Hi, the state's technical colleges are starting a drone-racing league. They've put out a tender for ready-built racing quadcopters, flown by radio while the pilot watches live video. I want to bid for 600 a year at a middling price. Repair scores high: college workshops must be able to swap single parts with hand tools and a soldering iron. Their spares follow the usual patterns: control boards on a 30.5 mm square of M3 holes, motors on a 16 x 19 mm M3 foot, propellers with a 5 mm bore. Local content counts too, so we make the motors and the control boards ourselves.

The class is 180 mm between diagonal motors, with 4-inch propellers. Keep it under 300 g without the flight pack. The colleges own the packs: 11.1 V lithium, 1500 mAh, 40C, 120 g, XT60 plug, held by a 15 mm strap. At full throttle I want 4.7 N from each rotor on about 550 W in all. Students will hit gates, so 100 N up or down at the middle of any motor's foot mustn't leave a bend. When it lands upside down, the head of the video antenna gets 20 N. Antennas get swapped, so use the 1/4-36 SMA thread. The camera must set anywhere from level to 35 degrees up, and the flight must be recorded on board. League rules allow 25 mW of video power until the motors are armed. No propeller may work loose, and changing one should take one simple tool. They fly in halls and on dry fields, not in rain.

We're a small precision machining shop with an electronics bench. We can't cut or lay up composites, and wiring is done by hand, so go easy on it.

## Design

**Design decisions**

**1. What the aircraft has to bear.** The mass budget is 240 g without the pack. My estimate for the pieces as sized is nearer 272 g, and the wires and the components on our two control boards add some 20 g, so I check flight at 292 + 120 = 412 g, or 4.04 N.
- Hover takes 1.01 N a rotor. Full throttle has to give 4 x 4.7 = 18.8 N, 4.7 times the weight.
- 550 W at 11.1 V is 50 A, about 12.5 A a motor. The pack can give 1.5 x 40 = 60 A.
- The hard cases are crashes: 100 N at a motor's foot and 20 N on the antenna.

**2. Four rotors in 180 mm, with the pack underneath.** The arms form an X with each motor 90 mm from the centre. Neighbouring motors stand 127.3 mm apart, so 101.6 mm propellers clear each other by 25.7 mm. Each diagonal turns one way and the two diagonals turn opposite ways, so drag torques cancel and yaw comes from speed alone.

A pack on top would put 120 g on the canopy, 37 mm above the plate, where the antenna also has to stand. Under the plate it loads the strongest piece directly. The strap passes through two 17 x 3 mm slots, a rubber pad stops the pack sliding, and all eight screw heads above it are countersunk.

**3. Arms that survive a gate, without composites.** One 3 mm plate of 7075-T6 forms the centre and all four arms. Separate arms would be cheaper to replace, but need a second centre plate: 59 mm across and 2 mm thick, that is 15 g before screws.

The arms are 14 mm wide at the neck. Pockets 1.8 mm deep underneath save about 6 g. The weakest section lies 55 mm from the centre, with a modulus of about 8.4 mm³ and a lever of 35 mm. At 480 MPa it yields at 480 x 8.4 / 35 = 115 N. The same arm in 6061-T6 (275 MPa) would bend at 66 N.

**4. About 0.05 N m, straight onto the propeller.** A small geared motor would add a gear train that every crash hits. I use an outrunner with the propeller on its bell.
- Wound for 2300 rpm/V, it gives 60 / (2π x 2300) = 4.15 mN m/A, so 12.5 A make 0.052 N m.
- It is rated 0.04 N m continuous and 0.06 peak. Full throttle is for bursts.
- The stator is 22 mm across, with twelve teeth and eleven 0.35 mm sheets. Fourteen magnets in a steel ring leave an air gap of 0.27 mm.
- Vents in the bell cap, windows in the base and holes in the plate let air through the winding.

**5. Keeping the rotor on its base.** Two 3 x 8 x 3 mm bearings enter the base's tube from opposite ends against one shoulder. Thrust pulls the shaft up; a clip and shim under the lower bearing carry it into that shoulder. A landing pushes down on the upper bearing, against the shoulder's other face. Neither load relies on the bearings' press fits; the thrust does pass through the shaft's press fit in the cap, which retaining compound backs.

**6. Keeping the propeller on its rotor.** An M5 stud on the cap suits the 5 mm bore. Anticlockwise motors have right-hand threads and clockwise ones left-hand, so drag tightens every nut. Left-hand nuts are black, the others plain. A spanner, or a 1.5 mm hex key through the 2 mm cross hole, turns them. Hard electrical braking pulls the other way, and there only clamp friction holds a plain nut. Each nut therefore has two 1.5 mm nylon pellets, pressed in from opposite sides against the stud's thread and renewed when their grip fades. A pair keeps the nut in balance.

**7. Blades as thin as we can mould.** Three polycarbonate blades set at about 20 degrees at 36 mm radius give 81 mm of pitch there. The outer blade is about 1.3 mm thick with a 0.6 mm trailing edge, which is our moulding limit. Thinner blades would have less drag.

**8. Four boards on one set of screws.** The speed controller, flight controller and recorder stack on M3 screws at 30.5 mm, with 5 mm spacers. The speed controller is lowest, next to the motor leads, with 30 A a channel against 12.5 A. The video transmitter is a half board on the two rear screws, with air on both faces. The flight controller holds it at 25 mW until arming, which also keeps it cool on the ground.

Three leads run along the top of each arm to solder pads. The recorder, transmitter and camera have plugs.

**9. A canopy that carries camera and antenna.** The canopy is one piece of PA12. Two nose screws from below and two 30 mm aluminium standoffs hold it. The standoffs clear the rear blade tips by 5.6 mm.
- Two M2 screws through the cheeks are the camera's pivot and clamp. Ledges stop it at 0 and 40 degrees.
- The antenna's stem leans back 45 degrees, so it stands upright when the aircraft races nose down.
- Its head is 34 mm behind the socket, so 20 N make 0.68 N m there. A 4.5 mm beam under the 2 mm deck and two ribs lead this to the standoffs and hood.
- Brass sleeves take the deck screws' clamp, so the nylon doesn't creep.

**Making, at 600 a year**

- Plate: milled from 3 mm sheet, tumbled because wires and strap lie on its edges, then anodised.
- Motor bases, bell caps, nuts and standoffs: turned from aluminium bar; bases and caps are then milled. Tooling for castings would not remove the machining of bearing seats and threads.
- Laminations: 26,400 a year, which justifies a progressive die.
- Rotor rings: turned from steel tube. Shafts: turned, hardened and ground.
- Propellers: moulded, 1,200 of each hand, with 1 degree of draft in the hub and a reamed bore.
- Canopy: printed from nylon powder. Its cheeks, beam and side openings would need slides in a mould.
- Control boards and antenna discs: FR4, etched here.
- Bought: bearings, magnets, camera, recorder, transmitter, receiver, beeper, connectors, nylon pellets and screws.

**Assembly**

1. Bond, coat and wind the stators. Press the upper bearing into each base and bond the stator on.
2. Press the shaft into each cap and the ring onto it, bond the magnets and balance the bell with putty.
3. Join bell and base; fit the lower bearing, shim and clip.
4. Screw the motors to the plate, with matching hands on each diagonal.
5. Build the stack upwards, soldering the motor and battery leads while the speed controller is open.
6. Tape on the receiver and beeper; fit the standoffs.
7. Fit camera and antenna socket in the canopy. Plug in the camera with the canopy held 40 mm up, then screw the canopy down.
8. Connect the pigtail, glue in the aerial's tube, and fit antenna and battery pad.
9. Check directions and failsafe, press the pellets into the nuts, then fit the propellers.

For service, four screws free the canopy; the antenna's pigtail and the camera unplug, and the receiver's aerial draws out of its tube. A motor needs four screws and three solder joints, and the boards above the speed controller come off to reach these.

**Check against the brief**

- 180 mm and 4 inches: met, 180 and 101.6 mm.
- Under 300 g: to be weighed. The estimate is 292 g, close to the limit and over my own 240 g budget. The antenna's shell and longer plug must fit in the last 8 g.
- 4.7 N a rotor on 550 W: to be tested. The ideal power is 72 W a rotor, so 137 W of supply needs 53% overall efficiency. If the rotor falls short, its blades or winding must change before release.
- 100 N at a motor's foot: met, 115 N.
- 20 N on the antenna: missed by its stem, to be tested for the canopy. The 3.6 mm copper stem will probably bend: even as a solid rod it would see 680 / 4.6 = 148 MPa, more than soft copper bears. The antenna needs a stiff plastic shell to take this load, on a plug with a longer collar, as only 1.5 mm stands clear of the spanner's hexagon; the wall has to be worked out and the signal tested.
- Camera to 35 degrees: met, 0 to 40.
- Spares, pack and antenna interfaces: met, with boards on 30.5 mm M3, motors on 16 x 19 mm M3, an M5 stud for the 5 mm bore, 17 mm slots for the 15 mm strap, an XT60 plug and a 1/4-36 SMA socket.
- Single parts swapped with hand tools and a soldering iron: met for plate, whole motors, propellers, boards and canopy; missed for a single arm. Separate arms would bring at least 292 + 15 = 307 g, so I ask the buyer: will a whole plate do as the spare?
- Motors and control boards made here: met, with bought bearings, magnets and wire.
- Little wiring by hand: not costed. 14 power leads and 12 signal wires are soldered to the boards.
- Recording on board: met, by a 1080p recorder with a card slot, which the camera plugs into.
- 25 mW until armed: to be tested with the firmware.
- Propellers staying tight: to be tested, under braking above all. One tool: met.
- Dry use: met; motors and boards are open, so rain is excluded.
- Middling price: not costed. Bought parts, tooling and hours, wiring included, must be priced before we bid.

**Trade-offs**

- The metal plate is the heaviest single piece, about 58 g, and one bent arm scraps it. That second point isn't settled: it waits for the buyer's answer on the spare.
- The speed controller needs moving air at full throttle; bench runs need a fan. A temperature sensor in the middle of its board lets the firmware cut the power back if the fan is forgotten.
- There is no fuse. The plug is the main switch, and the display and beeper warn of a low pack. A short could start a fire, but a fuse that blew in flight would stop all four rotors, so racing quadcopters go without. Instead, the first plug-in after any soldering must go through a current limiter; a short from a crash remains a risk. It stays open, and I ask the buyer whether the colleges will fly without a fuse.
- With the camera level, the front blades show in the picture from a little over 20 degrees off its axis.

The model that follows still lacks the antenna's shell and longer plug. Both hold up its release, and so do the buyer's answers on the plate and the fuse.

design.py (build123d, millimetres) builds the pieces and their assembly, and ends with product, the parts list, where each made piece names the folder of its shop programs. Part 1 of 2:

FILE: design.py
"""180 mm FPV racing quadcopter with 4-inch propellers. The nose points to -y; +x is the aircraft's left."""

import math

from build123d import *


ON = (Align.CENTER, Align.CENTER, Align.MIN)
UNDER = (Align.CENTER, Align.CENTER, Align.MAX)
M3_CLEAR, M2_CLEAR = 3.2, 2.2
BUTTON_D, BUTTON_H = 5.7, 1.65  # ISO 7380 M3; without its pack the aircraft stands on the motor screws' heads
SUNK_D = 6.72  # ISO 10642 M3; all heads over the flight pack lie flush

# Plate
ARM = 90  # centre to a motor's axis
PLATE_T = 3
PLATE_Z = BUTTON_H
TOP = PLATE_Z + PLATE_T
CENTRE_R, BLEND_R, NECK_HALF, PAD_R = 29.4, 22, 7, 13.5
TAB_R, TAB_TIP, TAB_BLEND = 14, 32.6, 6  # the tail's tab is like the nose's
FOOT_LONG, FOOT_SHORT = 19, 16  # standard 16 x 19 M3 motor foot
CLIP_RELIEF = 7
STACK = 30.5  # standard 30.5 mm M3 board pattern
POST = 22  # standoffs, and spare holes at the front
SPARE_X = 25
NOSE_X, NOSE_Y = 6.5, -25.5
STRAP_X, STRAP_L, STRAP_W = 12, 17, 3  # slots for the flight pack's 15 mm strap
GRIP_PAD, GRIP_PAD_R = (20, 44, 1.5), 3  # the pack's non-slip seat, between the slots
ARM_POCKET, ARM_POCKET_H = [(55, 5.3), (68.5, 7)], 1.8  # place along the arm, radius; they lighten the metal plate from below
PAD_VENT_R, PAD_VENT_D = 8.5, 5  # air for the winding, between the motor's screws

# Motor 2204; heights are over the plate
MOTOR_D = 27.5
BASE_H, BASE_FLOOR, BASE_EDGE, SKIRT_ID, WINDOW_H = 6.2, 3.5, 1, 25, 5
WINDOW = [(16, -1), (6.2, -3.2), (3.4, -6.2), (12, -10.8)]
WINDOW_R = 1.6
TUBE_D, TUBE_TOP, SEAT_D = 10, 11.7, 11.4
BEARING_D, BEARING_W, INNER_RING_D, SHOULDER_D = 8, 3, 4.6, 6.8  # MR83ZZ
BEARING_SEAT_D = BEARING_D - 0.01  # N7 for the outer rings
LOWER_BEARING_Z, UPPER_BEARING_Z = 0.2, 7.9
LEAD_IN, EDGE = 0.3, 0.2
STATOR_D, STATOR_Z, SHEET_T, SHEETS = 22, 7.5, 0.35, 11
STATOR_H = SHEET_T * SHEETS
STATOR_BORE, YOKE_R, SHOE_R, TOOTH_W, SLOT_MOUTH, TEETH = 10.05, 6.2, 10.2, 1.6, 1.4, 12
COAT = 0.15  # epoxy between the iron and the wire
COIL_FROM, COIL_BAND, COIL_BUILDS = 6.6, 0.85, (0.8, 1, 1.2, 1.3)  # layers of wire along a tooth
LINK_R, LINK_H = (7.6, 9.2), 0.9  # the wires from coil to coil, under the stator
RING_Z, RING_H, RING_ID = 6.8, 6.9, 25.4  # its wall carries the magnets' flux at under 1.7 T
MAGNETS, MAGNET_T, MAGNET_H, MAGNET_ARC, GLUE = 14, 1.4, 5, 20, 0.03  # north and south in turn
MAGNET_Z = RING_Z + EDGE
CAP_Z, CAP_TOP = RING_Z + RING_H, 17.4
NOTCH_W, NOTCH_H = 4.5, 0.8  # a notch in the cap's spigot spaces and stops each magnet
SPIGOT_D, CAP_FOOT = RING_ID + 0.04, MAGNET_Z + MAGNET_H - NOTCH_H  # pressed into the ring
POCKET_D, POCKET_TOP, CAP_HUB_D = 23, 15.5, 7.4
PUTTY_D, PUTTY_H, PUTTY_R = 3, 0.8, 9.5  # the bell is spun and trimmed to G6.3, 0.04 g mm, with a dab under its lightest spoke
SPOKES, VENT_W, VENT_FROM, VENT_FLOOR, VENT_FLARE = 6, 4, 7.8, 14.9, 16
STUD_D, STUD_PITCH, STUD_H, STUD_PLAIN, STUD_LEAD, RELIEF_D, RELIEF_W = 5, 0.8, 12.8, 4.5, 0.6, 3.9, 1.6  # M5 propeller stud
SHAFT_D, SHAFT_FOOT, SHAFT_SHOULDER = 3, -1.8, UPPER_BEARING_Z + BEARING_W  # h5 in the bearings; shoulder and clip groove set the end float
CAP_BORE, CAP_DRILL_D, REAM_SHORT = 4, 3.9, 0.5  # H7, with a flat floor under the solid stud
SHAFT_HEAD_D, SHAFT_TOP, SHAFT_LEAD = CAP_BORE + 0.012, 16, 0.7  # pressed home on that floor, with retaining compound
SHIM_D, SHIM_T = 4.5, 0.3  # picked from 0.2 to 0.4 to leave 0.05 of end float
CLIP_D, CLIP_T, GROOVE_D, GROOVE_W = 6, 0.6, 2.3, 0.65  # DIN 6799 2.3
SHIM_Z = LOWER_BEARING_Z - SHIM_T
LEADS_Y, LEADS_Z, PHASE_D, SLEEVE_FROM, SLEEVE_L, SLEEVE_T = -5.2, 1.3, 1.7, 14, 6, 0.3

# Propeller 4032, three blades
PROP_R, HUB_D, HUB_H, DRAFT = 50.8, 12.6, 7, 1
HUB_BORE, HUB_LAND = STUD_D + 0.07, 3  # a straight, reamed land centres the hub on the stud's plain root
CORE_R, CORE_W, CORE_ARC, HUB_FLOOR = 4.45, 1.2, 60, 1.5  # pockets under the hub
CAMBER, FOIL = 0.05, [(0, 0), (0.02, 1.1), (0.3, 0.95), (0.7, 1.1), (0.99, 1.3), (1, 0)]  # control points: along the chord, share of the thickness
NOSE_LAND, BLADE_LAND = 0.2, 0.6  # a round nose; the trailing edge and the outer sections are as thin as polycarbonate fills
BLADE = [  # radius; leading edge y, z; trailing edge y, z; thickness
    (4, 2.8, 5.4, -2.8, 1.1, 2.4),
    (7, 4.3, 5.9, -4.4, 0.9, 2.1),
    (10, 5.8, 6.7, -6.1, 0.9, 1.8),
    (14, 6.8, 7.4, -7.1, 1.0, 1.6),
    (20, 7.2, 7.8, -7.1, 1.4, 1.45),
    (28, 7.0, 7.5, -6.5, 2.0, 1.35),
    (36, 6.3, 6.7, -5.7, 2.4, 1.3),
    (44, 5.3, 5.6, -4.7, 2.5, 1.3),
    (52, 4.2, 4.6, -3.9, 2.2, 1.3),
]
TIP_R = 6  # the leading corner is rounded
NUT_AF, NUT_HEX_H, NUT_H, DOME_D, NUT_PIN_D, NUT_PIN_Z = 11, 2.2, 11.3, 10, 2, 7.8
NUT_SPOT_D, NUT_SPOT_X = 2.5, 2.8  # diameter, distance from the axis; a spot face at each mouth starts the cross drill square
NUT_BEVEL, DOME_TIP_R, NUT_THREAD, NUT_DRILL_D, NUT_DRILLED = 0.5, 2.4, 7, 4.2, 8.2
PELLET_D, PELLET_L, PELLET_Z = 1.5, 2.3, 3.5  # two nylon pellets in each nut grip the stud's thread
PELLET_HOLE = PELLET_D - 0.04  # they are pressed in

# Rotors: direction of the arm; hand (1 anticlockwise from above); angles of blade, cap and nut
ROTORS = [(135, -1, 50, 5, 2), (225, 1, 68, 50, -42), (45, 1, 21, 58, -55), (315, -1, -3, 28, -20)]

# Canopy
POST_D, POST_H, POST_THREAD, POST_DRILLED, POST_PLAIN = 5, 30, 7, 9, 3
WALL, DECK_H = 2, 35
DECK_Z = TOP + DECK_H
DECK_TOP = DECK_Z + WALL
LIMITER_D, FLANGE_D, FLANGE_T = 4.5, 7, 0.5  # a brass sleeve on each standoff takes the deck screw's clamp
BEAM_Z = TOP + POST_H + FLANGE_T
BEAM_Y, BEAM_BOSS_D, SCREW_ROOM = 12, 9, 4.5  # a beam under the deck joins the standoffs and the antenna's tongue
RIB_X, RIB_W, RIB_FROM, RIB_FULL = 8, 3.5, -7, 4  # two ribs lead the antenna's moment past the arrow into the hood
HOOD_BACK, HOOD_L = 14, 60
HOOD = [  # height; half width; y of the nose; length of the nose's ellipse
    (TOP, 13.7, -35, 10),
    (10, 14.4, -38.8, 13.5),
    (16, 15.1, -41.5, 17.5),
    (22, 16, -42.5, 20),
    (28, 16.8, -41, 21),
    (33, 17.2, -36.5, 21),
    (37, 17.2, -29, 19),
    (39.8, 16.8, -18, 14),
    (DECK_TOP, 15.5, -4, 6),
]
SIDE_ARCH = [(-22.5, 0), (-22.5, 25.5), (-17.5, 31.3), (0, 33), (HOOD_BACK, DECK_Z)]  # y, z of the flanks' lower edge
DECK = [  # half outline: x, y, corner radius
    (0, 38, 5.5), (11.8, 20.5, 1.2), (16, 32, 8), (18.5, 36.2, 0.6), (18.5, 28.3, 1.6),
    (27.3, 28.3, 0.5), (27.3, 16.5, 3), (20, 2.5, 2), (15, 1.5, 0), (0, 1.5, 0),
]
SHOULDER = [(4, 20.5, DECK_Z + 0.2, 41.4), (-1, 18.2, 37.5, 40.7), (-8, 16.7, 35, 38)]  # blend from deck to flank: y, x, z from and to
SHOULDER_IN = 15.4
ARROW_Y, ARROW = 4.5, [(0, 11.4), (7.4, 4.9), (5.2, 2.6), (2.2, 4.2)]
VENTS, VENTS_Y, VENTS_L = [(-10.5, 2.4), (-2.9, 1.8), (2.9, 1.8), (8.9, 2.4)], -14, 12
LENS_SLOT_W, LENS_SLOT_TOP, LENS_SILL = 13, -22.7, TOP + 2
CHEEK_T, CHEEK_PLAY, CHEEK_LEAD, KEY_HOLE = 2.5, 0.2, 0.8, 4.8  # the screws draw the cheeks in by their play
BOSS_D, BOSS_H, INSERT_D, INSERT_L, INSERT_HOLE = 8, 7, 4, 4, 6
SMA_FLANGE_AF, SMA_FLANGE_H, SMA_PLAY = 9.5, 2, 0.3  # the socket's hexagon lies in a pocket of the beam
SMA_Z = BEAM_Z + SMA_FLANGE_H
STOP_W, STOP_L = 1.6, 3  # ledges that end the camera's tilt

# Camera, 14 mm nano size
CAMERA_W, CAMERA_L, PIVOT_Y, PIVOT_Z = 14, 11, -27.5, 21.5
LENS_D, LENS_HEAD, LENS_NECK_D, LENS_OUT = 10, 4, 8, 15
LOCK_RING_D, LOCK_RING_W, LOCK_RING_OUT, LOCK_RING_RIBS = 9, 1.5, 7.5, 24
CAMERA_THREAD, SPRING_WASHER_D, SPRING_WASHER_T = 4, 4.4, 0.5  # M2 side holes and DIN 127 washers
TILT, TILT_MAX = 20, 40
CHEEK_X = CAMERA_W / 2 + CHEEK_PLAY

# Stack
BOARD, BOARD_R, BOARD_T = 36, 2.75, 1.6
SPACER_H, M3_AF, M3_NUT_H, LOCK_NUT_H = 5, 5.5, 2.4, 4
ESC_Z, FC_Z, RECORDER_Z, VTX_Z = (TOP + SPACER_H + k * (BOARD_T + SPACER_H) for k in range(4))
FC_TOP, RECORDER_TOP = FC_Z + BOARD_T, RECORDER_Z + BOARD_T
ESC_TAB_X, ESC_TAB_W = -22.5, 16
HEAT_SENSOR = (2, 1.25, 0.8)  # between the speed controller's four bridges
BATTERY_PAD = (-20, 3.8)  # plus; minus lies at -y
PHASE_PITCH, PHASE_Y = 3.9, 16.2
SH_PITCH, SH_MID = 1, 1.5  # JST SH sockets
BATTERY_HOLE, PHASE_HOLE, SIGNAL_HOLE = 2.9, 1.6, 0.8  # for 14, 20 and 28 AWG
ESC_SOCKET, FC_SOCKET = (17.7, -2), (2, -16.5)  # their mouths
FC_PAD_PITCH, FC_PAD_EDGE = 2, 16.5
FC_REAR_PADS = ["VTX control", "VTX video", "VTX minus", "VTX plus", "beeper minus", "beeper plus"]
FC_FRONT_PADS = ["receiver signal", "receiver minus", "receiver plus"]
FC_SIDE_PADS = ["recorder video", "recorder minus", "recorder plus"]
SHIELD, SHIELD_Y, CARD_SLOT = (15, 16, 1.6), 5, (12, 12, 1.5)  # on and under the recorder
SOCKET, PLUG_TONGUE, PLUG_GRIP, PLUG_KEY, PLUG_TIGHT = (5, 2.9, 4.25), (3.8, 1.8, 3), (5, 2.8, 2), 0.6, 0.04  # three-way JST SH
SH_WAYS, VTX_WAYS = 3, 4  # the transmitter's plug has a fourth way, for the wire that sets its power
RECORDER_SOCKET, CAMERA_SOCKET = (-15, -6), (13.5, -7)  # on top of the recorder, at the open flanks
VTX_L, VTX_T, VTX_CAN, VTX_CAN_Y = 20, 1, (22, 16, 2.6), 8  # a half board on the rear posts, with air on both faces
MMCX_X, MMCX_D, MMCX_BORE, MMCX_IN, MMCX_OUT = 8, 3.5, 2.4, 3, 7  # the pigtail's snap plug, at the open tail
TAPE_T, TAPE_INSET = 1, 1
RECEIVER, RECEIVER_Y = (20, 10, 3.5), -9
RECEIVER_Z = RECORDER_TOP + TAPE_T
AERIAL_AT, AERIAL_DROP, LUG_ROOT = (-RIB_X - RIB_W / 2, 21, 27.5), 30, (21.8, 16.5)  # the receiver's aerial points aft and down from a lug of the canopy
AERIAL_D, AERIAL_BORE, AERIAL_L = 3, 2, 45  # its tube holds the 31 mm tip clear of all metal
LUG_D, LUG_BORE, LUG_L, LUG_FLOOR = 6.5, AERIAL_D + 0.2, 8, 2  # the tube is glued in
BEEPER_D, BEEPER_H, BEEPER_Y = 9, 5.5, 27.3

# Antenna: SMA, 1/4-36 thread, 8 mm hexagons
SMA_Y, SMA_D, SMA_HOLE, SMA_AF, SMA_PITCH, SMA_OUT = 27.5, 6.35, 6.5, 8, 25.4 / 36, 10.5
SMA_WASHER_D, SMA_WASHER_T, SMA_LOCK_T, SMA_NUT_H, SMA_TAIL = 10.2, 0.5, 0.7, 1.8, 14
PLUG_Z, PLUG_H = DECK_TOP + 5.5, 8
COAX_D, JACKET_D, BOOT_D, CORE_D = 3.6, 4.1, 4.8, 0.9  # RG402
STEM_RISE, STEM_BEND_R, STEM_LEAN, STEM_RUN = 3, 15, 45, 42
DISC_D, SMALL_DISC_D, DISC_T, DISC_STEPS = 22.2, 11.8, 1, (0, 4.7, 16)  # top faces, down from the tip

# Battery lead
XT60, XT60_PITCH, BATTERY_D, CUP_L = (16, 15.6, 8.2), 7.2, 3.6, 12
JOINT_R, JOINT_H = 2.3, 4  # solder over the ends of the leads
XT60_AT, XT60_TURN = (-58.5, -6.5), (30, -25, -4)


def polar(r, angle):
    return r * math.cos(math.radians(angle)), r * math.sin(math.radians(angle))


def turned(*points):
    """A section (radius, height) in the XZ plane, to revolve about Z."""
    with BuildSketch(Plane.XZ) as section:
        Polygon(*points, align=None)
    return section.sketch


def tube(outer, inner, height):
    with BuildPart() as part:
        Cylinder(outer / 2, height, align=ON)
        Cylinder(inner / 2, height, align=ON, mode=Mode.SUBTRACT)
    return part.part


# ---------------------------------------------------------------- frame

FOOT_HOLES = [(FOOT_LONG / 2, 0), (0, FOOT_SHORT / 2), (-FOOT_LONG / 2, 0), (0, -FOOT_SHORT / 2)]
STACK_HOLES = [(x * STACK / 2, y * STACK / 2) for x in (-1, 1) for y in (-1, 1)]
FRONT_POSTS, REAR_POSTS = STACK_HOLES[::2], STACK_HOLES[1::2]
MOTOR_FEET = [Pos(*polar(ARM, arm)) * Rot(Z=arm + 180) for arm, *_ in ROTORS]  # x points in along the arm
SUNK_HOLES = [*STACK_HOLES, *[(side * x, y) for x, y in ((POST, POST), (NOSE_X, NOSE_Y)) for side in (-1, 1)]]
PLATE_HOLES = [
    *[tuple((foot * Pos(*hole)).position)[:2] for foot in MOTOR_FEET for hole in FOOT_HOLES],
    *SUNK_HOLES,
    *[(side * x, y) for x, y in ((POST, -POST), (SPARE_X, 0)) for side in (-1, 1)],
]
PAD_VENTS = [tuple((foot * Pos(*polar(PAD_VENT_R, 45 + 90 * k))).position)[:2] for foot in MOTOR_FEET for k in range(4)]


def plate_outline():
    """Each flank of an arm is a blend off the round centre, a long flare and the pad."""
    neck = math.sqrt((CENTRE_R + BLEND_R) ** 2 - (NECK_HALF + BLEND_R) ** 2)
    flare_r = ((ARM - neck) ** 2 / (PAD_R - NECK_HALF) - PAD_R - NECK_HALF) / 2
    root = Vector(neck, NECK_HALF + BLEND_R).normalized() * CENTRE_R
    pad = Vector(ARM, 0) + Vector(neck - ARM, NECK_HALF + flare_r).normalized() * PAD_R
    with BuildSketch() as arm:
        with BuildLine():
            Line((0, 0), root)
            RadiusArc(root, (neck, NECK_HALF), -BLEND_R)
            RadiusArc((neck, NECK_HALF), pad, -flare_r)
            mirror(about=Plane.XZ)
            ThreePointArc(pad, (ARM + PAD_R, 0), (pad.X, -pad.Y))
        make_face()
    with BuildSketch() as outline:
        Circle(CENTRE_R)
        with PolarLocations(0, 4, 45):
            add(arm.sketch)
        with Locations((0, TAB_TIP - TAB_R), (0, TAB_R - TAB_TIP)):
            Circle(TAB_R)
        fillet([v for v in outline.vertices() if 1 < abs(v.X) < TAB_R], TAB_BLEND)
    return outline.sketch


def arm_pocket(inset=0):
    """A tapered slot in the arm that lies along +x."""
    (near, small), (far, large) = ARM_POCKET
    flank = 90 + math.degrees(math.asin((large - small) / (far - near)))
    a, b = (Vector(x, 0) + Vector(*polar(r - inset, flank)) for x, r in ARM_POCKET)
    with BuildSketch() as pocket:
        with BuildLine():
            ThreePointArc(a, (near - small + inset, 0), (a.X, -a.Y))
            Line((a.X, -a.Y), (b.X, -b.Y))
            ThreePointArc((b.X, -b.Y), (far + large - inset, 0), b)
            Line(b, a)
        make_face()
    return pocket.sketch


def make_plate():
    with BuildPart() as plate:
        extrude(plate_outline(), PLATE_T)
        with BuildSketch():
            with Locations(*PLATE_HOLES):
                Circle(M3_CLEAR / 2)
            with Locations(*PAD_VENTS):
                Circle(PAD_VENT_D / 2)
            with PolarLocations(ARM, 4, 45):
                Circle(CLIP_RELIEF / 2)
            with GridLocations(2 * STRAP_X, 0, 2, 1):
                SlotOverall(STRAP_L, STRAP_W, rotation=90)
        extrude(amount=PLATE_T, mode=Mode.SUBTRACT)
        with BuildSketch():
            with PolarLocations(0, 4, 45):
                add(arm_pocket())
        extrude(amount=ARM_POCKET_H, mode=Mode.SUBTRACT)
        with Locations(*SUNK_HOLES):
            Cone(SUNK_D / 2, 0, SUNK_D / 2, align=ON, mode=Mode.SUBTRACT)
    return plate.part


def make_battery_pad():
    with BuildPart() as pad:
        with BuildSketch():
            RectangleRounded(*GRIP_PAD[:2], GRIP_PAD_R)
        extrude(amount=GRIP_PAD[2])
    return pad.part


def make_standoff():
    with BuildPart() as standoff:
        Cylinder(POST_D / 2, POST_H, align=ON)
        chamfer(standoff.edges().filter_by(GeomType.CIRCLE), EDGE)
        for end in (Plane.XY, Plane(origin=(0, 0, POST_H), z_dir=(0, 0, -1))):
            with Locations(end):
                Cylinder(1.5, POST_THREAD, align=ON, mode=Mode.SUBTRACT)
                Cylinder(1.25, POST_DRILLED, align=ON, mode=Mode.SUBTRACT)
    return standoff.part


def make_limiter():
    bore, length = M3_CLEAR / 2, DECK_TOP - TOP - POST_H
    with BuildPart() as limiter:
        revolve(turned((bore, 0), (FLANGE_D / 2, 0), (FLANGE_D / 2, FLANGE_T), (LIMITER_D / 2, FLANGE_T), (LIMITER_D / 2, length), (bore, length)), Axis.Z)
    return limiter.part


def finer(rows):
    """The rows with one more between each two, on a smooth curve: a loft through few sections bulges."""
    ends = [[3 * a - 3 * b + c for a, b, c in zip(*three)] for three in (rows[:3], rows[:-4:-1])]
    padded, out = [ends[0], *rows, ends[1]], [rows[0]]
    for k in range(len(rows) - 1):
        out += [tuple((9 * (b + c) - a - d) / 16 for a, b, c, d in zip(*padded[k:k + 4])), rows[k + 1]]
    return out


def hood(inset):
    """A loft through level sections, each with straight flanks and an elliptic nose; inset from the skin."""
    rows = finer(HOOD)
    with BuildPart() as body:
        for before, (z, half, nose, length), after in zip([rows[0], *rows], rows, [*rows[1:], rows[-1]]):
            slope = math.atan2(after[2] - before[2], after[0] - before[0]) if z < DECK_TOP else math.pi / 2
            half, nose, length = half - inset, nose + inset * math.cos(slope), length - inset / 2
            y, back = nose + length, nose + HOOD_L + inset
            with BuildSketch(Plane.XY.offset(z - inset * math.sin(slope) - (inset if z == TOP else 0))):
                with BuildLine():
                    Polyline((half, y), (half, back), (-half, back), (-half, y))
                    EllipticalCenterArc((0, y), half, length, 180, arc_size=180)
                make_face()
        loft()
    return body.part


def deck_outline():
    corners = DECK[:-1] + [(-x, y, r) for x, y, r in DECK[-2:0:-1]]
    with BuildSketch() as deck:
        Polygon(*[(x, y) for x, y, _ in corners[::-1]], align=None)
        for x, y, r in corners:
            if r:
                fillet(deck.vertices().sort_by_distance((x, y, 0))[0], r)
    return deck.sketch


AERIAL = Pos(*AERIAL_AT) * Rot(X=-90 - AERIAL_DROP)  # z runs along the tube


def tail_beam():
    """What lies under the deck: the beam with its bosses and ribs, the antenna socket's pocket and the aerial's lug."""
    depth, arrow_tip = DECK_Z - BEAM_Z, ARROW_Y + ARROW[0][1]
    with BuildPart() as beam:
        with BuildSketch(Plane.XY.offset(BEAM_Z)):
            Polygon((POST - depth, BEAM_Y), (POST, POST - BEAM_BOSS_D / 2), (POST, POST + BEAM_BOSS_D / 2), (DECK[1][0], POST + BEAM_BOSS_D / 2),
                    (0, HOOD_L), (0, BEAM_Y), align=None)
            with Locations((POST, POST)):
                Circle(BEAM_BOSS_D / 2)
            with Locations(REAR_POSTS[1]):
                Circle(SCREW_ROOM / 2, mode=Mode.SUBTRACT)
            mirror(about=Plane.YZ)
            add(deck_outline(), mode=Mode.INTERSECT)
        extrude(amount=depth, dir=(0, 0, 1))
        with BuildSketch(Plane.YZ):  # sloped behind the arrow, which stays open
            Polygon((BEAM_Y, BEAM_Z), (arrow_tip + depth, BEAM_Z), (arrow_tip, DECK_Z), (BEAM_Y, DECK_Z), align=None)
        extrude(amount=RIB_X, both=True, mode=Mode.SUBTRACT)
        for x in (RIB_X, -RIB_X - RIB_W):
            with BuildSketch(Plane.YZ.offset(x)):
                Polygon((RIB_FROM, DECK_Z + WALL / 4), (RIB_FULL, BEAM_Z), (BEAM_Y, BEAM_Z), (BEAM_Y, DECK_Z + WALL / 4), align=None)
            extrude(amount=RIB_W)
        with BuildSketch(Plane.XY.offset(BEAM_Z)):  # the pocket is open aft
            with Locations((0, SMA_Y)):
                RegularPolygon((SMA_FLANGE_AF + SMA_PLAY) / 2, 6, major_radius=False)
                Rectangle(2 * RIB_X, SMA_FLANGE_AF, align=(Align.CENTER, Align.MIN))
        extrude(amount=SMA_FLANGE_H, mode=Mode.SUBTRACT)
        mouth, end = ((AERIAL * Pos(Z=z)).position for z in (0, LUG_L))
        with BuildSketch(Plane.YZ.offset(-RIB_X - RIB_W)):
            Polygon((mouth.Y, mouth.Z), (end.Y, end.Z), *[(y, BEAM_Z) for y in LUG_ROOT], align=None)
        extrude(amount=RIB_W)
        with Locations(AERIAL):
            Cylinder(LUG_D / 2, LUG_L, align=ON)
            Cylinder(AERIAL_BORE / 2, 2 * LUG_L, mode=Mode.SUBTRACT)
            with Locations((0, 0, LUG_FLOOR)):
                Cylinder(LUG_BORE / 2, LUG_L, align=ON, mode=Mode.SUBTRACT)
            with Locations((0, 0, LUG_L)):
                Cone(LUG_BORE / 2, LUG_BORE / 2 + LEAD_IN, LEAD_IN, align=UNDER, mode=Mode.SUBTRACT)
    return beam.part


def make_canopy():
    stop_y, stop_z = PIVOT_Y - CAMERA_W / 2 * math.tan(math.radians(TILT_MAX / 2)), PIVOT_Z - CAMERA_W / 2
    run, drop = polar(STOP_L, TILT_MAX)
    with BuildPart() as cheeks:
        with Locations(*[(side * (CHEEK_X + CHEEK_T / 2), SIDE_ARCH[0][0], TOP) for side in (-1, 1)]):
            Box(CHEEK_T, 25, DECK_H, align=(Align.CENTER, Align.MAX, Align.MIN))
        chamfer(cheeks.edges().filter_by(Axis.Z).group_by(Axis.Y)[-1].sort_by(Axis.X)[1:3], CHEEK_LEAD)
        with Locations(*[(side * (CHEEK_X + BOSS_D / 2), SIDE_ARCH[0][0], TOP) for side in (-1, 1)]):
            Box(BOSS_D, 25, BOSS_H, align=(Align.CENTER, Align.MAX, Align.MIN))
        add(hood(WALL / 2), mode=Mode.INTERSECT)
    with BuildPart() as canopy:
        add(hood(0))
        add(hood(WALL), mode=Mode.SUBTRACT)
        # Open flanks over the stack
        with BuildSketch(Plane.YZ) as arch:
            Polygon(*SIDE_ARCH[::-1], (2 * HOOD_L, 0), (2 * HOOD_L, DECK_TOP + 1), (HOOD_BACK, DECK_TOP + 1), align=None)
            fillet([v for v in arch.vertices() if TOP < v.Y < DECK_Z - 1], 6)
        extrude(amount=BOARD, both=True, mode=Mode.SUBTRACT)
        add(cheeks.part)
        extrude(Plane.XY.offset(DECK_Z) * deck_outline(), WALL)
        add(tail_beam())
        for side in (-1, 1):
            for y, x, low, high in SHOULDER:
                with BuildSketch(Plane.XZ.offset(-y)):
                    with Locations((side * (x + SHOULDER_IN) / 2, (low + high) / 2)):
                        RectangleRounded(x - SHOULDER_IN, high - low, 0.5)
            loft()
        # Lens slot
        with BuildSketch(Plane.XY.offset(LENS_SILL)):
            with Locations((0, LENS_SLOT_TOP - 20)):
                SlotOverall(40, LENS_SLOT_W, rotation=90)
        extrude(amount=DECK_H, mode=Mode.SUBTRACT)
        # Feet for the nose screws, with the camera's stops on them
        with Locations((-NOSE_X, NOSE_Y, TOP), (NOSE_X, NOSE_Y, TOP)):
            Cylinder(BOSS_D / 2, BOSS_H, align=ON)
        for x in (-CAMERA_W / 2 - 1, CAMERA_W / 2 - STOP_W):
            with BuildSketch(Plane.YZ.offset(x)):
                Polygon((stop_y, stop_z), (stop_y - STOP_L, stop_z), (stop_y - STOP_L, stop_z - 1), (stop_y, TOP + BOSS_H - 1),
                        (stop_y + run, TOP + BOSS_H - 1), (stop_y + run, stop_z - drop), align=None)
            extrude(amount=STOP_W + 1)
        with Locations((-NOSE_X, NOSE_Y, TOP), (NOSE_X, NOSE_Y, TOP)):
            Cylinder(INSERT_D / 2, INSERT_HOLE, align=ON, mode=Mode.SUBTRACT)
        # Vents, the arrow and the deck's holes
        with BuildSketch(Plane.XY.offset(DECK_TOP)):
            for x, width in VENTS:
                with Locations((x, VENTS_Y)):
                    RectangleRounded(width, VENTS_L, 0.6)
            half = ARROW + [(x, -y) for x, y in ARROW[::-1]]
            Polygon(*[(x, ARROW_Y + y) for x, y in half + [(-x, y) for x, y in half[-2:0:-1]]][::-1], align=None)
            with Locations((-POST, POST), (POST, POST)):
                Circle(LIMITER_D / 2)
            with Locations((0, SMA_Y)):
                Circle(SMA_HOLE / 2)
        extrude(amount=7, dir=(0, 0, -1), mode=Mode.SUBTRACT)
        # The camera's pivot, and the way in for its screws
        for side in (-1, 1):
            with Locations(Plane((side * CHEEK_X, PIVOT_Y, PIVOT_Z), z_dir=(side, 0, 0))):
                Cylinder(M2_CLEAR / 2, CHEEK_T, align=ON, mode=Mode.SUBTRACT)
                with Locations((0, 0, CHEEK_T)):
                    Cylinder(KEY_HOLE / 2, 10, align=ON, mode=Mode.SUBTRACT)
    return canopy.part


# ---------------------------------------------------------------- motor


def base_section():
    """The base as it comes off the lathe, with its two bearing seats."""
    r, seat, shoulder, stem = MOTOR_D / 2, BEARING_SEAT_D / 2, SHOULDER_D / 2, TUBE_D / 2
    lower = LOWER_BEARING_Z + BEARING_W
    return turned((seat + LEAD_IN, 0), (r - BASE_EDGE, 0), (r, BASE_EDGE), (r, BASE_H), (SEAT_D / 2, BASE_H), (SEAT_D / 2, STATOR_Z), (stem, STATOR_Z),
                  (stem, TUBE_TOP - LEAD_IN), (stem - LEAD_IN, TUBE_TOP), (seat + LEAD_IN, TUBE_TOP), (seat, TUBE_TOP - LEAD_IN), (seat, UPPER_BEARING_Z),
                  (shoulder, UPPER_BEARING_Z), (shoulder, lower), (seat, lower), (seat, LEAD_IN))


def base_window():
    with BuildSketch() as window:
        Polygon(*WINDOW, align=None)
        fillet(window.vertices().sort_by(Axis.X)[:2], WINDOW_R)
    return window.sketch


def make_motor_base():
    with BuildPart() as base:
        revolve(base_section(), Axis.Z)
        with BuildSketch(Plane.XY.offset(BASE_FLOOR)):
            Circle(SKIRT_ID / 2)
            Circle(SEAT_D / 2, mode=Mode.SUBTRACT)
        extrude(amount=BASE_H, mode=Mode.SUBTRACT)
        with BuildSketch():
            with PolarLocations(0, 4):
                add(base_window())
        extrude(amount=WINDOW_H, mode=Mode.SUBTRACT)
        with Locations(*FOOT_HOLES):
            Cylinder(1.5, BASE_FLOOR, align=ON, mode=Mode.SUBTRACT)
    return base.part


def stator_slot():
    """The slot that lies along +x, between two teeth; its mouth runs past the rim."""
    half = math.pi / TEETH
    flank = lambda x: x * math.tan(half) - TOOTH_W / 2 / math.cos(half)
    shoe = SHOE_R * math.cos(half) + TOOTH_W / 2 * math.sin(half)
    side = [(YOKE_R, flank(YOKE_R)), (shoe, flank(shoe)), (SHOE_R + 0.2, SLOT_MOUTH / 2), (STATOR_D / 2 + 0.5, SLOT_MOUTH / 2)]
    return [(x, -y) for x, y in side] + side[::-1]


def stator_outline():
    with BuildSketch() as outline:
        Circle(STATOR_D / 2)
        Circle(STATOR_BORE / 2, mode=Mode.SUBTRACT)
        with PolarLocations(0, TEETH, 180 / TEETH):
            Polygon(*stator_slot(), align=None, mode=Mode.SUBTRACT)
    return outline.sketch


def make_lamination():
    with BuildPart() as lamination:
        extrude(stator_outline(), SHEET_T)
    return lamination.part


def make_stator_coat():
    """Epoxy on the bonded stack, wherever wire lies: round each tooth, behind its shoe and over the yoke."""
    with BuildPart() as tooth:
        with BuildSketch(Plane.YZ.offset(SEAT_D / 2 + COAT)):
            with Locations((0, STATOR_H / 2)):
                RectangleRounded(TOOTH_W + 2 * COAT, STATOR_H + 2 * COAT, COAT)
        extrude(amount=SHOE_R - SEAT_D / 2 - COAT)
        with Locations((SHOE_R - COAT, 0, -COAT)):
            Box(2 * COAT, 2.5 * TOOTH_W, STATOR_H + 2 * COAT, align=(Align.MIN, Align.CENTER, Align.MIN))
    with BuildPart() as coat:
        with Locations((0, 0, -COAT)):
            add(tube(2 * (YOKE_R + COAT), SEAT_D + COAT, STATOR_H + 2 * COAT))
        with PolarLocations(0, TEETH):
            add(tooth.part)
        extrude(stator_outline(), STATOR_H, mode=Mode.SUBTRACT)
    return coat.part


def make_winding():
    with BuildPart() as coil:
        for band, build in enumerate(COIL_BUILDS):
            with BuildSketch(Plane.YZ.offset(COIL_FROM + band * COIL_BAND)):
                with Locations((0, STATOR_H / 2)):
                    for grow, mode in ((COAT + build, Mode.ADD), (COAT, Mode.SUBTRACT)):
                        RectangleRounded(TOOTH_W + 2 * grow, STATOR_H + 2 * grow, grow, mode=mode)
            extrude(amount=COIL_BAND)
    with BuildPart() as winding:
        with PolarLocations(0, TEETH):
            add(coil.part)
        with Locations((0, 0, -COAT - COIL_BUILDS[0] - LINK_H)):
            add(tube(2 * LINK_R[1], 2 * LINK_R[0], LINK_H))
    return winding.part


def make_rotor_ring():
    inner, outer = RING_ID / 2, MOTOR_D / 2
    with BuildPart() as ring:
        revolve(turned((inner, 0), (outer, 0), (outer, RING_H), (inner, RING_H)), Axis.Z)
        chamfer(ring.edges().filter_by(GeomType.CIRCLE), EDGE)
    return ring.part


def make_magnet():
    outer = RING_ID / 2 - GLUE
    with BuildPart() as magnet:
        revolve(turned((outer - MAGNET_T, 0), (outer, 0), (outer, MAGNET_H), (outer - MAGNET_T, MAGNET_H)), Axis.Z, MAGNET_ARC)
    return magnet.part


def make_bell_cap():
    r, stud, spigot, bore, drilled = MOTOR_D / 2, STUD_D / 2, SPIGOT_D / 2, CAP_BORE / 2, CAP_DRILL_D / 2
    relief, tip, reamed = CAP_TOP + STUD_PLAIN, CAP_TOP + STUD_H, SHAFT_TOP - REAM_SHORT
    with BuildPart() as cap:
        revolve(turned((0, SHAFT_TOP), (drilled, SHAFT_TOP), (drilled, reamed), (bore, reamed), (bore, CAP_FOOT + LEAD_IN), (bore + LEAD_IN, CAP_FOOT),
                       (spigot - LEAD_IN, CAP_FOOT), (spigot, CAP_FOOT + LEAD_IN), (spigot, CAP_Z),
                       (r, CAP_Z), (r, CAP_TOP), (stud, CAP_TOP), (stud, relief), (RELIEF_D / 2, relief), (RELIEF_D / 2, relief + RELIEF_W),
                       (stud, relief + RELIEF_W), (stud, tip - STUD_LEAD), (stud - STUD_LEAD, tip), (0, tip)), Axis.Z)
        with Locations((0, 0, CAP_FOOT)):
            add(tube(POCKET_D, CAP_HUB_D, POCKET_TOP - CAP_FOOT), mode=Mode.SUBTRACT)
            with PolarLocations(r, MAGNETS):
                Box(r / 2, NOTCH_W, NOTCH_H, align=ON, mode=Mode.SUBTRACT)
        # Flared vents between the spokes
        with BuildSketch(Plane.XY.offset(VENT_FLOOR)):
            with PolarLocations(VENT_FROM, SPOKES):
                Circle(VENT_W / 2)
                side = Vector(*polar(VENT_W / 2, 90 + VENT_FLARE))
                mouth = side + Vector(*polar(r / 2, VENT_FLARE))
                Polygon((side.X, -side.Y), (mouth.X, -mouth.Y), (mouth.X, mouth.Y), (side.X, side.Y), align=None)
        extrude(amount=CAP_TOP - VENT_FLOOR, mode=Mode.SUBTRACT)
    return cap.part


def make_putty():
    with BuildPart() as putty:
        Cylinder(PUTTY_D / 2, PUTTY_H, align=UNDER)
        fillet(putty.edges().sort_by(Axis.Z)[0], PUTTY_H - EDGE)
    return putty.part


def make_bell_cap_right():
    return make_bell_cap()  # right-hand stud


def make_bell_cap_left():
    return make_bell_cap()  # left-hand stud


def make_shaft():
    r, head, groove, low = SHAFT_D / 2, SHAFT_HEAD_D / 2, GROOVE_D / 2, SHIM_Z - GROOVE_W
    with BuildPart() as shaft:
        revolve(turned((0, SHAFT_FOOT), (r - LEAD_IN, SHAFT_FOOT), (r, SHAFT_FOOT + LEAD_IN), (r, low), (groove, low), (groove, SHIM_Z), (r, SHIM_Z),
                       (r, SHAFT_SHOULDER), (head, SHAFT_SHOULDER), (head, SHAFT_TOP - SHAFT_LEAD), (head - LEAD_IN, SHAFT_TOP), (0, SHAFT_TOP)), Axis.Z)
    return shaft.part


def make_outer_ring():
    return tube(BEARING_D, INNER_RING_D + 0.2, BEARING_W)


def make_inner_ring():
    return tube(INNER_RING_D, SHAFT_D, BEARING_W)


def make_shim():
    return tube(SHIM_D, SHAFT_D + 0.1, SHIM_T)


def make_clip():
    with BuildPart() as clip:
        with BuildSketch():
            Circle(CLIP_D / 2)
            Circle(GROOVE_D / 2, mode=Mode.SUBTRACT)
            Polygon((0, -0.97), (1, -0.97), (3, -1.7), (3, 1.7), (1, 0.97), (0, 0.97), align=None, mode=Mode.SUBTRACT)
        extrude(amount=CLIP_T)
    return clip.part


def make_lead_sleeve():
    with BuildPart() as sleeve:
        with BuildSketch(Plane.YZ):
            SlotCenterToCenter(2 * PHASE_D, 2 * LEADS_Z)
            SlotCenterToCenter(2 * PHASE_D, 2 * (LEADS_Z - SLEEVE_T), mode=Mode.SUBTRACT)
        extrude(amount=SLEEVE_L)
    return sleeve.part


# ---------------------------------------------------------------- propeller


def camber(row, u):
    """A point of a blade section's middle line; u runs from the trailing edge (0) to the leading edge (1)."""
    _, lead_y, lead_z, trail_y, trail_z, _ = row
    return Vector(trail_y + (lead_y - trail_y) * u, trail_z + (lead_z - trail_z) * u + 4 * CAMBER * (lead_y - trail_y) * u * (1 - u))


def blade():
    with BuildPart() as part:
        for row in BLADE:
            points = [(camber(row, u), Vector(0, (share * row[5] or (NOSE_LAND if u else BLADE_LAND)) / 2)) for u, share in FOIL]
            back, face = ([middle + side * half for middle, half in points] for side in (1, -1))
            with BuildSketch(Plane.YZ.offset(row[0])):
                with BuildLine():
                    Bezier(*back)
                    Line(back[-1], face[-1])
                    Bezier(*face[::-1])
                    Line(face[0], back[0])
                make_face()
        loft()
        # The tip follows the disc
        with BuildSketch() as plan:
            Circle(PROP_R)
            Polygon((30, 9), (PROP_R + 5, 3.2), (PROP_R + 5, 30), (30, 30), align=None, mode=Mode.SUBTRACT)
            fillet(plan.vertices().filter_by(lambda v: v.X > PROP_R - 2 and v.Y > 1), TIP_R)
        extrude(amount=2 * HUB_H, mode=Mode.INTERSECT)
    return part.part


def hub_cores():
    """From below: the bore's land, and three pockets that keep the hub's wall even."""
    with BuildPart() as pockets:
        Cylinder(HUB_BORE / 2, HUB_LAND, align=ON)
        with BuildSketch():
            with PolarLocations(0, 3, 60):
                SlotArc(Edge.make_circle(CORE_R, start_angle=-CORE_ARC / 2, end_angle=CORE_ARC / 2), CORE_W)
        extrude(amount=HUB_H - HUB_FLOOR, taper=DRAFT)
    return pockets.part


def make_propeller_ccw():
    with BuildPart() as propeller:
        Cone(HUB_D / 2, HUB_D / 2 - HUB_H * math.tan(math.radians(DRAFT)), HUB_H, align=ON)
        with PolarLocations(0, 3):
            add(blade())
        add(hub_cores(), mode=Mode.SUBTRACT)
        with Locations((0, 0, HUB_LAND)):
            Cone(HUB_BORE / 2, HUB_BORE / 2 + (HUB_H - HUB_LAND) * math.tan(math.radians(DRAFT)), HUB_H - HUB_LAND, align=ON, mode=Mode.SUBTRACT)
    return propeller.part


def make_propeller_cw():
    with BuildPart() as propeller:
        add(mirror(make_propeller_ccw(), Plane.XZ, mode=Mode.PRIVATE))
    return propeller.part


def nut_profile():
    """From the tip down the dome to the hexagon's shoulder."""
    crown = Vector(*polar(DOME_TIP_R, 32)) + Vector(0, NUT_H - DOME_TIP_R)
    with BuildLine() as profile:
        RadiusArc((0, NUT_H), crown, DOME_TIP_R)
        TangentArc(crown, (DOME_D / 2, NUT_HEX_H), tangent=polar(1, -58))
    return profile.line


def make_nut():
    corner = NUT_AF / math.sqrt(3)
    with BuildPart() as nut:
        with BuildSketch(Plane.XZ):
            with BuildLine():
                add(nut_profile())
                Polyline((DOME_D / 2, NUT_HEX_H), (NUT_AF / 2 + 0.1, NUT_HEX_H), (corner + 0.1, NUT_HEX_H - NUT_BEVEL), (corner + 0.1, 0), (0, 0), (0, NUT_H))
            make_face()
        revolve(axis=Axis.Z)
        with BuildSketch():
            RegularPolygon(corner, 6)
        extrude(amount=NUT_H, mode=Mode.INTERSECT)
        Cylinder(STUD_D / 2, NUT_THREAD, align=ON, mode=Mode.SUBTRACT)
        Cylinder(NUT_DRILL_D / 2, NUT_DRILLED, align=ON, mode=Mode.SUBTRACT)
        with Locations(Plane.YZ * Pos(0, NUT_PIN_Z)):
            Cylinder(NUT_PIN_D / 2, NUT_AF, mode=Mode.SUBTRACT)
        with Locations(Plane.YZ * Pos(0, PELLET_Z)):
            Cylinder(PELLET_HOLE / 2, NUT_AF, mode=Mode.SUBTRACT)
        with Locations(*[Plane((side * NUT_SPOT_X, 0, NUT_PIN_Z), z_dir=(side, 0, 0)) for side in (-1, 1)]):
            Cylinder(NUT_SPOT_D / 2, NUT_AF, align=ON, mode=Mode.SUBTRACT)
    return nut.part


def make_nut_right():
    return make_nut()  # right-hand thread


def make_nut_left():
    return make_nut()  # left-hand thread


def make_nut_pellet():
    """In its place on the nut's +x side; the stud shapes its inner end."""
    with BuildPart() as pellet:
        with Locations(Plane((NUT_DRILL_D / 2, 0, PELLET_Z), z_dir=(1, 0, 0))):
            Cylinder(PELLET_D / 2, PELLET_L, align=ON)
        Cylinder(STUD_D / 2, NUT_H, align=ON, mode=Mode.SUBTRACT)
    return pellet.part


# ---------------------------------------------------------------- boards and units

PHASE_PADS = [[(sx * (k + 0.5) * PHASE_PITCH, sy * PHASE_Y) for k in range(3)] for sx, sy in ((-1, 1), (-1, -1), (1, 1), (1, -1))]
FC_PADS = {
    **{name: ((k - 3) * FC_PAD_PITCH, FC_PAD_EDGE) for k, name in enumerate(FC_REAR_PADS)},
    **{name: ((k - 5) * FC_PAD_PITCH, -FC_PAD_EDGE) for k, name in enumerate(FC_FRONT_PADS)},
    **{name: (-FC_PAD_EDGE, RECORDER_SOCKET[1] + (k - 1) * FC_PAD_PITCH) for k, name in enumerate(FC_SIDE_PADS)},
}
# The sockets' mouths on their boards; z points the way the plug comes out
RECORDER_MOUTH = Plane((*RECORDER_SOCKET, BOARD_T + SOCKET[1] / 2), x_dir=(0, 1, 0), z_dir=(-1, 0, 0)).location
CAMERA_MOUTH = Plane((*CAMERA_SOCKET, BOARD_T + SOCKET[2]), x_dir=(0, 1, 0), z_dir=(0, 0, 1)).location
VTX_MOUTH = Plane((FC_PADS["VTX minus"][0], BOARD / 2, -SOCKET[1] / 2), x_dir=(1, 0, 0), z_dir=(0, 1, 0)).location
MMCX_MOUTH = Plane((MMCX_X, BOARD / 2, -MMCX_D / 2), x_dir=(1, 0, 0), z_dir=(0, 1, 0)).location


def stack_board():
    with BuildSketch() as outline:
        RectangleRounded(BOARD, BOARD, BOARD_R)
        with Locations(*STACK_HOLES):
            Circle(M3_CLEAR / 2, mode=Mode.SUBTRACT)
    return outline.sketch


def make_speed_controller():
    with BuildPart() as board:
        with BuildSketch() as outline:
            add(stack_board())
            Rectangle(-ESC_TAB_X, ESC_TAB_W, align=(Align.MAX, Align.CENTER))
            fillet([v for v in outline.vertices() if abs(v.Y) < ESC_TAB_W * 0.6], 1)
            with Locations(BATTERY_PAD, (BATTERY_PAD[0], -BATTERY_PAD[1])):
                Circle(BATTERY_HOLE / 2, mode=Mode.SUBTRACT)
            with Locations(*[pad for pads in PHASE_PADS for pad in pads]):
                Circle(PHASE_HOLE / 2, mode=Mode.SUBTRACT)
        extrude(amount=BOARD_T)
    return board.part


def make_temperature_sensor():
    with BuildPart() as sensor:
        Box(*HEAT_SENSOR, align=ON)
    return sensor.part


def make_flight_controller():
    with BuildPart() as board:
        with BuildSketch():
            add(stack_board())
            with Locations(*FC_PADS.values()):
                Circle(SIGNAL_HOLE / 2, mode=Mode.SUBTRACT)
        extrude(amount=BOARD_T)
    return board.part


def sh_size(size, ways):
    """A JST SH housing is one pitch wider for each further way."""
    return size[0] + (ways - SH_WAYS) * SH_PITCH, *size[1:]


def plug_tongue(ways, tight=0):
    """One corner is cut off, so that it goes in one way only."""
    width, height, length = sh_size(PLUG_TONGUE, ways)
    with BuildPart() as tongue:
        Box(width + tight, height, length, align=UNDER)
        chamfer(tongue.edges().filter_by(Axis.Z).sort_by(Axis((0, 0, 0), (1, 1, 0)))[0], PLUG_KEY)
    return tongue.part


def signal_socket(ways=SH_WAYS):
    with BuildPart() as socket:
        Box(*sh_size(SOCKET, ways), align=UNDER)
        add(plug_tongue(ways), mode=Mode.SUBTRACT)
    return socket.part


def make_signal_plug(ways=SH_WAYS):
    with BuildPart() as plug:
        Box(*sh_size(PLUG_GRIP, ways), align=ON)
        add(plug_tongue(ways, PLUG_TIGHT))
    return plug.part


def make_transmitter_plug():
    return make_signal_plug(VTX_WAYS)


def make_pigtail_plug():
    with BuildPart() as plug:
        Cylinder((MMCX_BORE + PLUG_TIGHT) / 2, MMCX_IN, align=UNDER)
        Cylinder(MMCX_D / 2, MMCX_OUT / 2, align=ON)
        Cylinder(MMCX_BORE / 2, MMCX_OUT, align=ON)
        chamfer(plug.edges().sort_by(Axis.Z)[0], LEAD_IN)
    return plug.part


def make_recorder():
    with BuildPart() as recorder:
        extrude(stack_board(), BOARD_T)
        with Locations((0, SHIELD_Y, BOARD_T)):
            Box(*SHIELD, align=ON)
        with Locations(((BOARD - CARD_SLOT[0]) / 2, 0, 0)):  # the card comes out sideways, over the USB socket
            Box(*CARD_SLOT, align=UNDER)
        with Locations(RECORDER_MOUTH, CAMERA_MOUTH):
            add(signal_socket())
    return recorder.part


def make_video_transmitter():
    with BuildPart() as transmitter:
        with BuildSketch():
            with Locations((0, (BOARD - VTX_L) / 2)):
                RectangleRounded(BOARD, VTX_L, BOARD_R)
            with Locations(*REAR_POSTS):
                Circle(M3_CLEAR / 2, mode=Mode.SUBTRACT)
        extrude(amount=VTX_T)
        with Locations((0, VTX_CAN_Y, VTX_T)):
            Box(*VTX_CAN, align=ON)
        with Locations(VTX_MOUTH):
            add(signal_socket(VTX_WAYS))
        with Locations(MMCX_MOUTH):
            Box(MMCX_D, MMCX_D, MMCX_IN + 1, align=UNDER)
            Cylinder(MMCX_BORE / 2, MMCX_IN, align=UNDER, mode=Mode.SUBTRACT)
    return transmitter.part


def make_receiver():
    """A small board in heat-shrink sleeving."""
    with BuildPart() as receiver:
        Box(*RECEIVER, align=ON)
        fillet(receiver.edges().filter_by(Axis.Y), 1.2)
    return receiver.part


def make_aerial_tube():
    with BuildPart() as sheath:
        Cylinder(AERIAL_D / 2, AERIAL_L, align=ON)
        fillet(sheath.edges().sort_by(Axis.Z)[-1], AERIAL_D / 3)
        Cylinder(AERIAL_BORE / 2, AERIAL_L - 1, align=ON, mode=Mode.SUBTRACT)
    return sheath.part


def make_radio_tape():
    with BuildPart() as tape:
        Box(RECEIVER[0] - 2 * TAPE_INSET, RECEIVER[1], TAPE_T, align=ON)
    return tape.part


def make_beeper_tape():
    with BuildPart() as tape:
        Cylinder(BEEPER_D / 2, TAPE_T, align=ON)
    return tape.part

def make_beeper():
    with BuildPart() as beeper:
        Cylinder(BEEPER_D / 2, BEEPER_H, align=ON)
        with Locations((0, 0, BEEPER_H)):
            Hole(1, 1.5)
    return beeper.part


def make_camera():
    """About its pivot, looking along -y."""
    with BuildPart() as camera:
        Box(CAMERA_W, CAMERA_L, CAMERA_W)
        fillet(camera.edges().filter_by(Axis.Y), 0.4)
        with Locations(Plane.XZ):
            Cylinder(LENS_NECK_D / 2, LENS_OUT - LENS_HEAD, align=ON)
            with Locations((0, 0, LENS_OUT)):
                Cylinder(LENS_D / 2, LENS_HEAD, align=UNDER)
        chamfer(camera.edges().sort_by(Axis.Y)[0], 0.5)
        with BuildSketch(Plane.XZ.offset(LOCK_RING_OUT)):  # the ribbed ring that locks the focus
            Circle(LOCK_RING_D / 2)
            with PolarLocations(LOCK_RING_D / 2, LOCK_RING_RIBS):
                Circle(0.3, mode=Mode.SUBTRACT)
        extrude(amount=LOCK_RING_W)
        with Locations(Plane.XZ.offset(LENS_OUT)):
            Cone(2.2, 3.8, 0.9, align=UNDER, mode=Mode.SUBTRACT)
            with Locations((0, 0, -5.3)):
                Sphere(5)  # front glass
        for side in (-1, 1):
            with Locations(Plane((side * CAMERA_W / 2, 0, 0), z_dir=(side, 0, 0))):
                Hole(1, CAMERA_THREAD)
    return camera.part


def make_xt60():
    """The plug's mouth lies toward -x, its solder cups on x = 0."""
    length, width, height = XT60
    with BuildPart() as plug:
        with BuildSketch(Plane.YZ) as section:
            Rectangle(width, height)
            chamfer(section.vertices().group_by(Axis.X)[0], 2.6)
            fillet(section.vertices().group_by(Axis.X)[-1], 0.8)
        extrude(amount=-length)
        with BuildSketch(Plane.YZ.offset(-length)):
            add(offset(section.sketch_local, -0.8, mode=Mode.PRIVATE))
            with GridLocations(XT60_PITCH, 0, 2, 1):
                Circle(1.75, mode=Mode.SUBTRACT)
        extrude(amount=length / 2, mode=Mode.SUBTRACT)
        with Locations((-4.5, 1.2, height / 2), (-4.5, 1.2, -height / 2)):
            Box(4.6, 10, 0.6, mode=Mode.SUBTRACT)  # finger grips
        with Locations(Plane.YZ):
            with GridLocations(XT60_PITCH, 0, 2, 1):
                Cylinder(3, 1.5, align=UNDER, mode=Mode.SUBTRACT)
                with Locations((0, 0, -1.5)):
                    Cylinder(2.15, 4.5, align=ON)
    return plug.part


def make_lead_joint():
    with BuildPart() as joint:
        Cylinder(JOINT_R, JOINT_H, align=ON)
        fillet(joint.edges().sort_by(Axis.Z)[-1], JOINT_R - 0.3)
    return joint.part


def make_cup_sleeve():
    """Heat-shrink over a solder cup and the end of its lead."""
    lead = BATTERY_D / 2 + 0.1
    with BuildPart() as sleeve:
        revolve(turned((2.15, -1.5), (2.6, -1.5), (2.6, 3.2), (lead + 0.4, 5), (lead + 0.4, CUP_L), (lead, CUP_L), (lead, 4.8), (2.15, 3)), Axis.Z)
    return sleeve.part


# ---------------------------------------------------------------- antenna


def hexagon(across, height, bore, edge=0.3):
    corner = across / math.sqrt(3)
    with BuildPart() as part:
        with BuildSketch():
            RegularPolygon(corner, 6)
        extrude(amount=height)
        revolve(turned((bore / 2, 0), (across / 2 - 0.05, 0), (corner + 0.05, edge), (corner + 0.05, height - edge), (across / 2 - 0.05, height), (bore / 2, height)), Axis.Z, mode=Mode.INTERSECT)
    return part.part


def make_sma_socket():
    """Bulkhead socket with a long thread; z = 0 bears in the beam's pocket."""
    with BuildPart() as socket:
        Cylinder(SMA_D / 2, DECK_TOP + SMA_OUT - SMA_Z, align=ON)
        with Locations((0, 0, -SMA_FLANGE_H)):
            add(hexagon(SMA_FLANGE_AF, SMA_FLANGE_H, 1))
        Cylinder(2.6, 5, align=UNDER)
        Cylinder(2, SMA_TAIL, align=UNDER)
    return socket.part


def make_socket_sleeve():
    return tube(4.8, 4, SMA_TAIL - 5)


def make_sma_washer():
    return tube(SMA_WASHER_D, SMA_HOLE, SMA_WASHER_T)


def make_sma_lock_washer():
    with BuildPart() as washer:
        add(tube(SMA_WASHER_D - 0.6, SMA_HOLE, SMA_LOCK_T))
        with PolarLocations(SMA_WASHER_D / 2, 12):
            Box(1.8, 0.8, SMA_LOCK_T, align=ON, mode=Mode.SUBTRACT)
    return washer.part


def make_sma_nut():
    return hexagon(SMA_AF, SMA_NUT_H, SMA_D)


def make_sma_plug():
    with BuildPart() as plug:
        add(hexagon(SMA_AF, PLUG_H - 1.5, COAX_D, 0.5))
        add(tube(6.4, COAX_D, PLUG_H))
        Cylinder(SMA_D / 2, DECK_TOP + SMA_OUT - PLUG_Z, align=ON, mode=Mode.SUBTRACT)
    return plug.part


def stem_path(run):
    """Up from the plug, then bent back."""
    with BuildLine(Plane.YZ) as path:
        Line((0, 0), (0, STEM_RISE))
        bend = JernArc((0, STEM_RISE), (0, 1), STEM_BEND_R, -STEM_LEAN)
        if run:
            PolarLine(bend @ 1, run, 90 - STEM_LEAN)
    return path.wire()


STEM_BEND_END = Pos(0, STEM_BEND_R * (1 - math.cos(math.radians(STEM_LEAN))), STEM_RISE + STEM_BEND_R * math.sin(math.radians(STEM_LEAN))) * Rot(X=-STEM_LEAN)
STEM_TIP = STEM_BEND_END * Pos(Z=STEM_RUN)


def along_stem(outer, inner, run):
    with BuildPart() as part:
        with BuildSketch():
            Circle(outer / 2)
            if inner:
                Circle(inner / 2, mode=Mode.SUBTRACT)
        sweep(path=stem_path(run))
    return part.part


def make_coax():
    """The screen ends under the top disc; the core goes on through it."""
    with BuildPart() as coax:
        add(along_stem(COAX_D, 0, STEM_RUN - DISC_T))
        Cylinder(COAX_D / 2, PLUG_Z + PLUG_H - DECK_TOP - SMA_OUT, align=UNDER)
        with Locations(STEM_TIP * Pos(Z=-DISC_T)):
            Cylinder(CORE_D / 2, DISC_T + 0.4, align=ON)
    return coax.part


def make_solder_fillet():
    with BuildPart() as solder:
        revolve(turned((COAX_D / 2, -2), (COAX_D / 2 + 0.2, -2), (COAX_D / 2 + 0.9, 0), (COAX_D / 2, 0)), Axis.Z)
    return solder.part


def make_jacket():
    with BuildPart() as jacket:
        with Locations(STEM_BEND_END):
            add(tube(JACKET_D, COAX_D, STEM_RUN - DISC_STEPS[2] - 3))
    return jacket.part


def make_boot():
    return along_stem(BOOT_D, COAX_D, 0)


def make_top_disc():
    return tube(DISC_D, CORE_D + 0.2, DISC_T)


def make_middle_disc():
    return tube(DISC_D, COAX_D + 0.1, DISC_T)


def make_choke_disc():
    return tube(SMALL_DISC_D, COAX_D + 0.1, DISC_T)


# ---------------------------------------------------------------- fasteners


def screw(d, length, head_d, head_h, key, domed):
    with BuildPart() as part:
        with BuildSketch(Plane.XZ):
            with BuildLine():
                Polyline((0, head_h), (0, -length), (0.38 * d, -length), (d / 2, 0.12 * d - length), (d / 2, 0), (head_d / 2, 0))
                if domed:
                    Line((head_d / 2, 0), (head_d / 2, 0.25))
                    RadiusArc((head_d / 2, 0.25), (0.6 * key, head_h), -0.55 * head_d)
                    Line((0.6 * key, head_h), (0, head_h))
                else:
                    Polyline((head_d / 2, 0), (head_d / 2, head_h), (0, head_h))
            make_face()
        revolve(axis=Axis.Z)
        with BuildSketch(Plane.XY.offset(head_h)):
            RegularPolygon(key / 2, 6, major_radius=False)
        extrude(amount=-0.6 * head_h, mode=Mode.SUBTRACT)
    return part.part


def button_screw(length):
    return screw(3, length, BUTTON_D, BUTTON_H, 2, True)


def sunk_screw(length):
    with BuildPart() as part:
        revolve(turned((0, -length), (1.2, -length), (1.5, 0.3 - length), (1.5, 1.5 - SUNK_D / 2), (SUNK_D / 2, 0), (0, 0)), Axis.Z)
        with BuildSketch():
            RegularPolygon(1, 6, major_radius=False)
        extrude(amount=-1.3, mode=Mode.SUBTRACT)
    return part.part


def cap_screw(length):
    return screw(2, length, 3.8, 2, 1.5, False)


def make_spring_washer():
    with BuildPart() as washer:
        add(tube(SPRING_WASHER_D, M2_CLEAR, SPRING_WASHER_T))
        Box(SPRING_WASHER_D, 0.3, SPRING_WASHER_T, align=(Align.MIN, Align.CENTER, Align.MIN), mode=Mode.SUBTRACT)
    return washer.part


def make_stack_spacer():
    return hexagon(M3_AF, SPACER_H, M3_CLEAR, 0.1)


def make_lock_nut():
    with BuildPart() as nut:
        add(hexagon(M3_AF, M3_NUT_H, 3))
        revolve(turned((1.5, M3_NUT_H), (2.6, M3_NUT_H), (2.6, LOCK_NUT_H - 0.4), (2.2, LOCK_NUT_H), (1.5, LOCK_NUT_H)), Axis.Z)
    return nut.part


def make_insert():
    with BuildPart() as insert:
        with Locations((0, 0, -INSERT_L)):
            add(tube(INSERT_D, 3, INSERT_L))
    return insert.part


if __name__ == "__main__":
    feet = [Pos(Z=TOP) * foot for foot in MOTOR_FEET]
    axes = [Pos(*polar(ARM, arm), TOP) for arm, *_ in ROTORS]
    bells = [axis * Rot(Z=rotor[3]) for axis, rotor in zip(axes, ROTORS)]
    props = [axis * Pos(Z=CAP_TOP) * Rot(Z=rotor[2]) for axis, rotor in zip(axes, ROTORS)]
    nuts = [axis * Pos(Z=CAP_TOP + HUB_H) * Rot(Z=rotor[4]) for axis, rotor in zip(axes, ROTORS)]
    ccw, cw = ([k for k, rotor in enumerate(ROTORS) if rotor[1] == hand] for hand in (1, -1))
    below = lambda x, y: Pos(x, y, PLATE_Z) * Rot(X=180)
    pivot = Pos(0, PIVOT_Y, PIVOT_Z) * Rot(X=-TILT)
    sma = lambda z: Pos(0, SMA_Y, z)
    stem = sma(PLUG_Z + PLUG_H)
    xt60 = make_xt60()
    plug_at = Pos(*XT60_AT) * Rot(Z=XT60_TURN[2]) * Rot(Y=XT60_TURN[1]) * Rot(X=XT60_TURN[0])
    plug_at = Pos(Z=-(plug_at * xt60).bounding_box().min.Z) * plug_at
    cups = [plug_at * Pos(0, side * XT60_PITCH / 2) * Rot(Y=90) for side in (1, -1)]

    base, lamination, winding, ring, magnet, shaft = make_motor_base(), make_lamination(), make_winding(), make_rotor_ring(), make_magnet(), make_shaft()
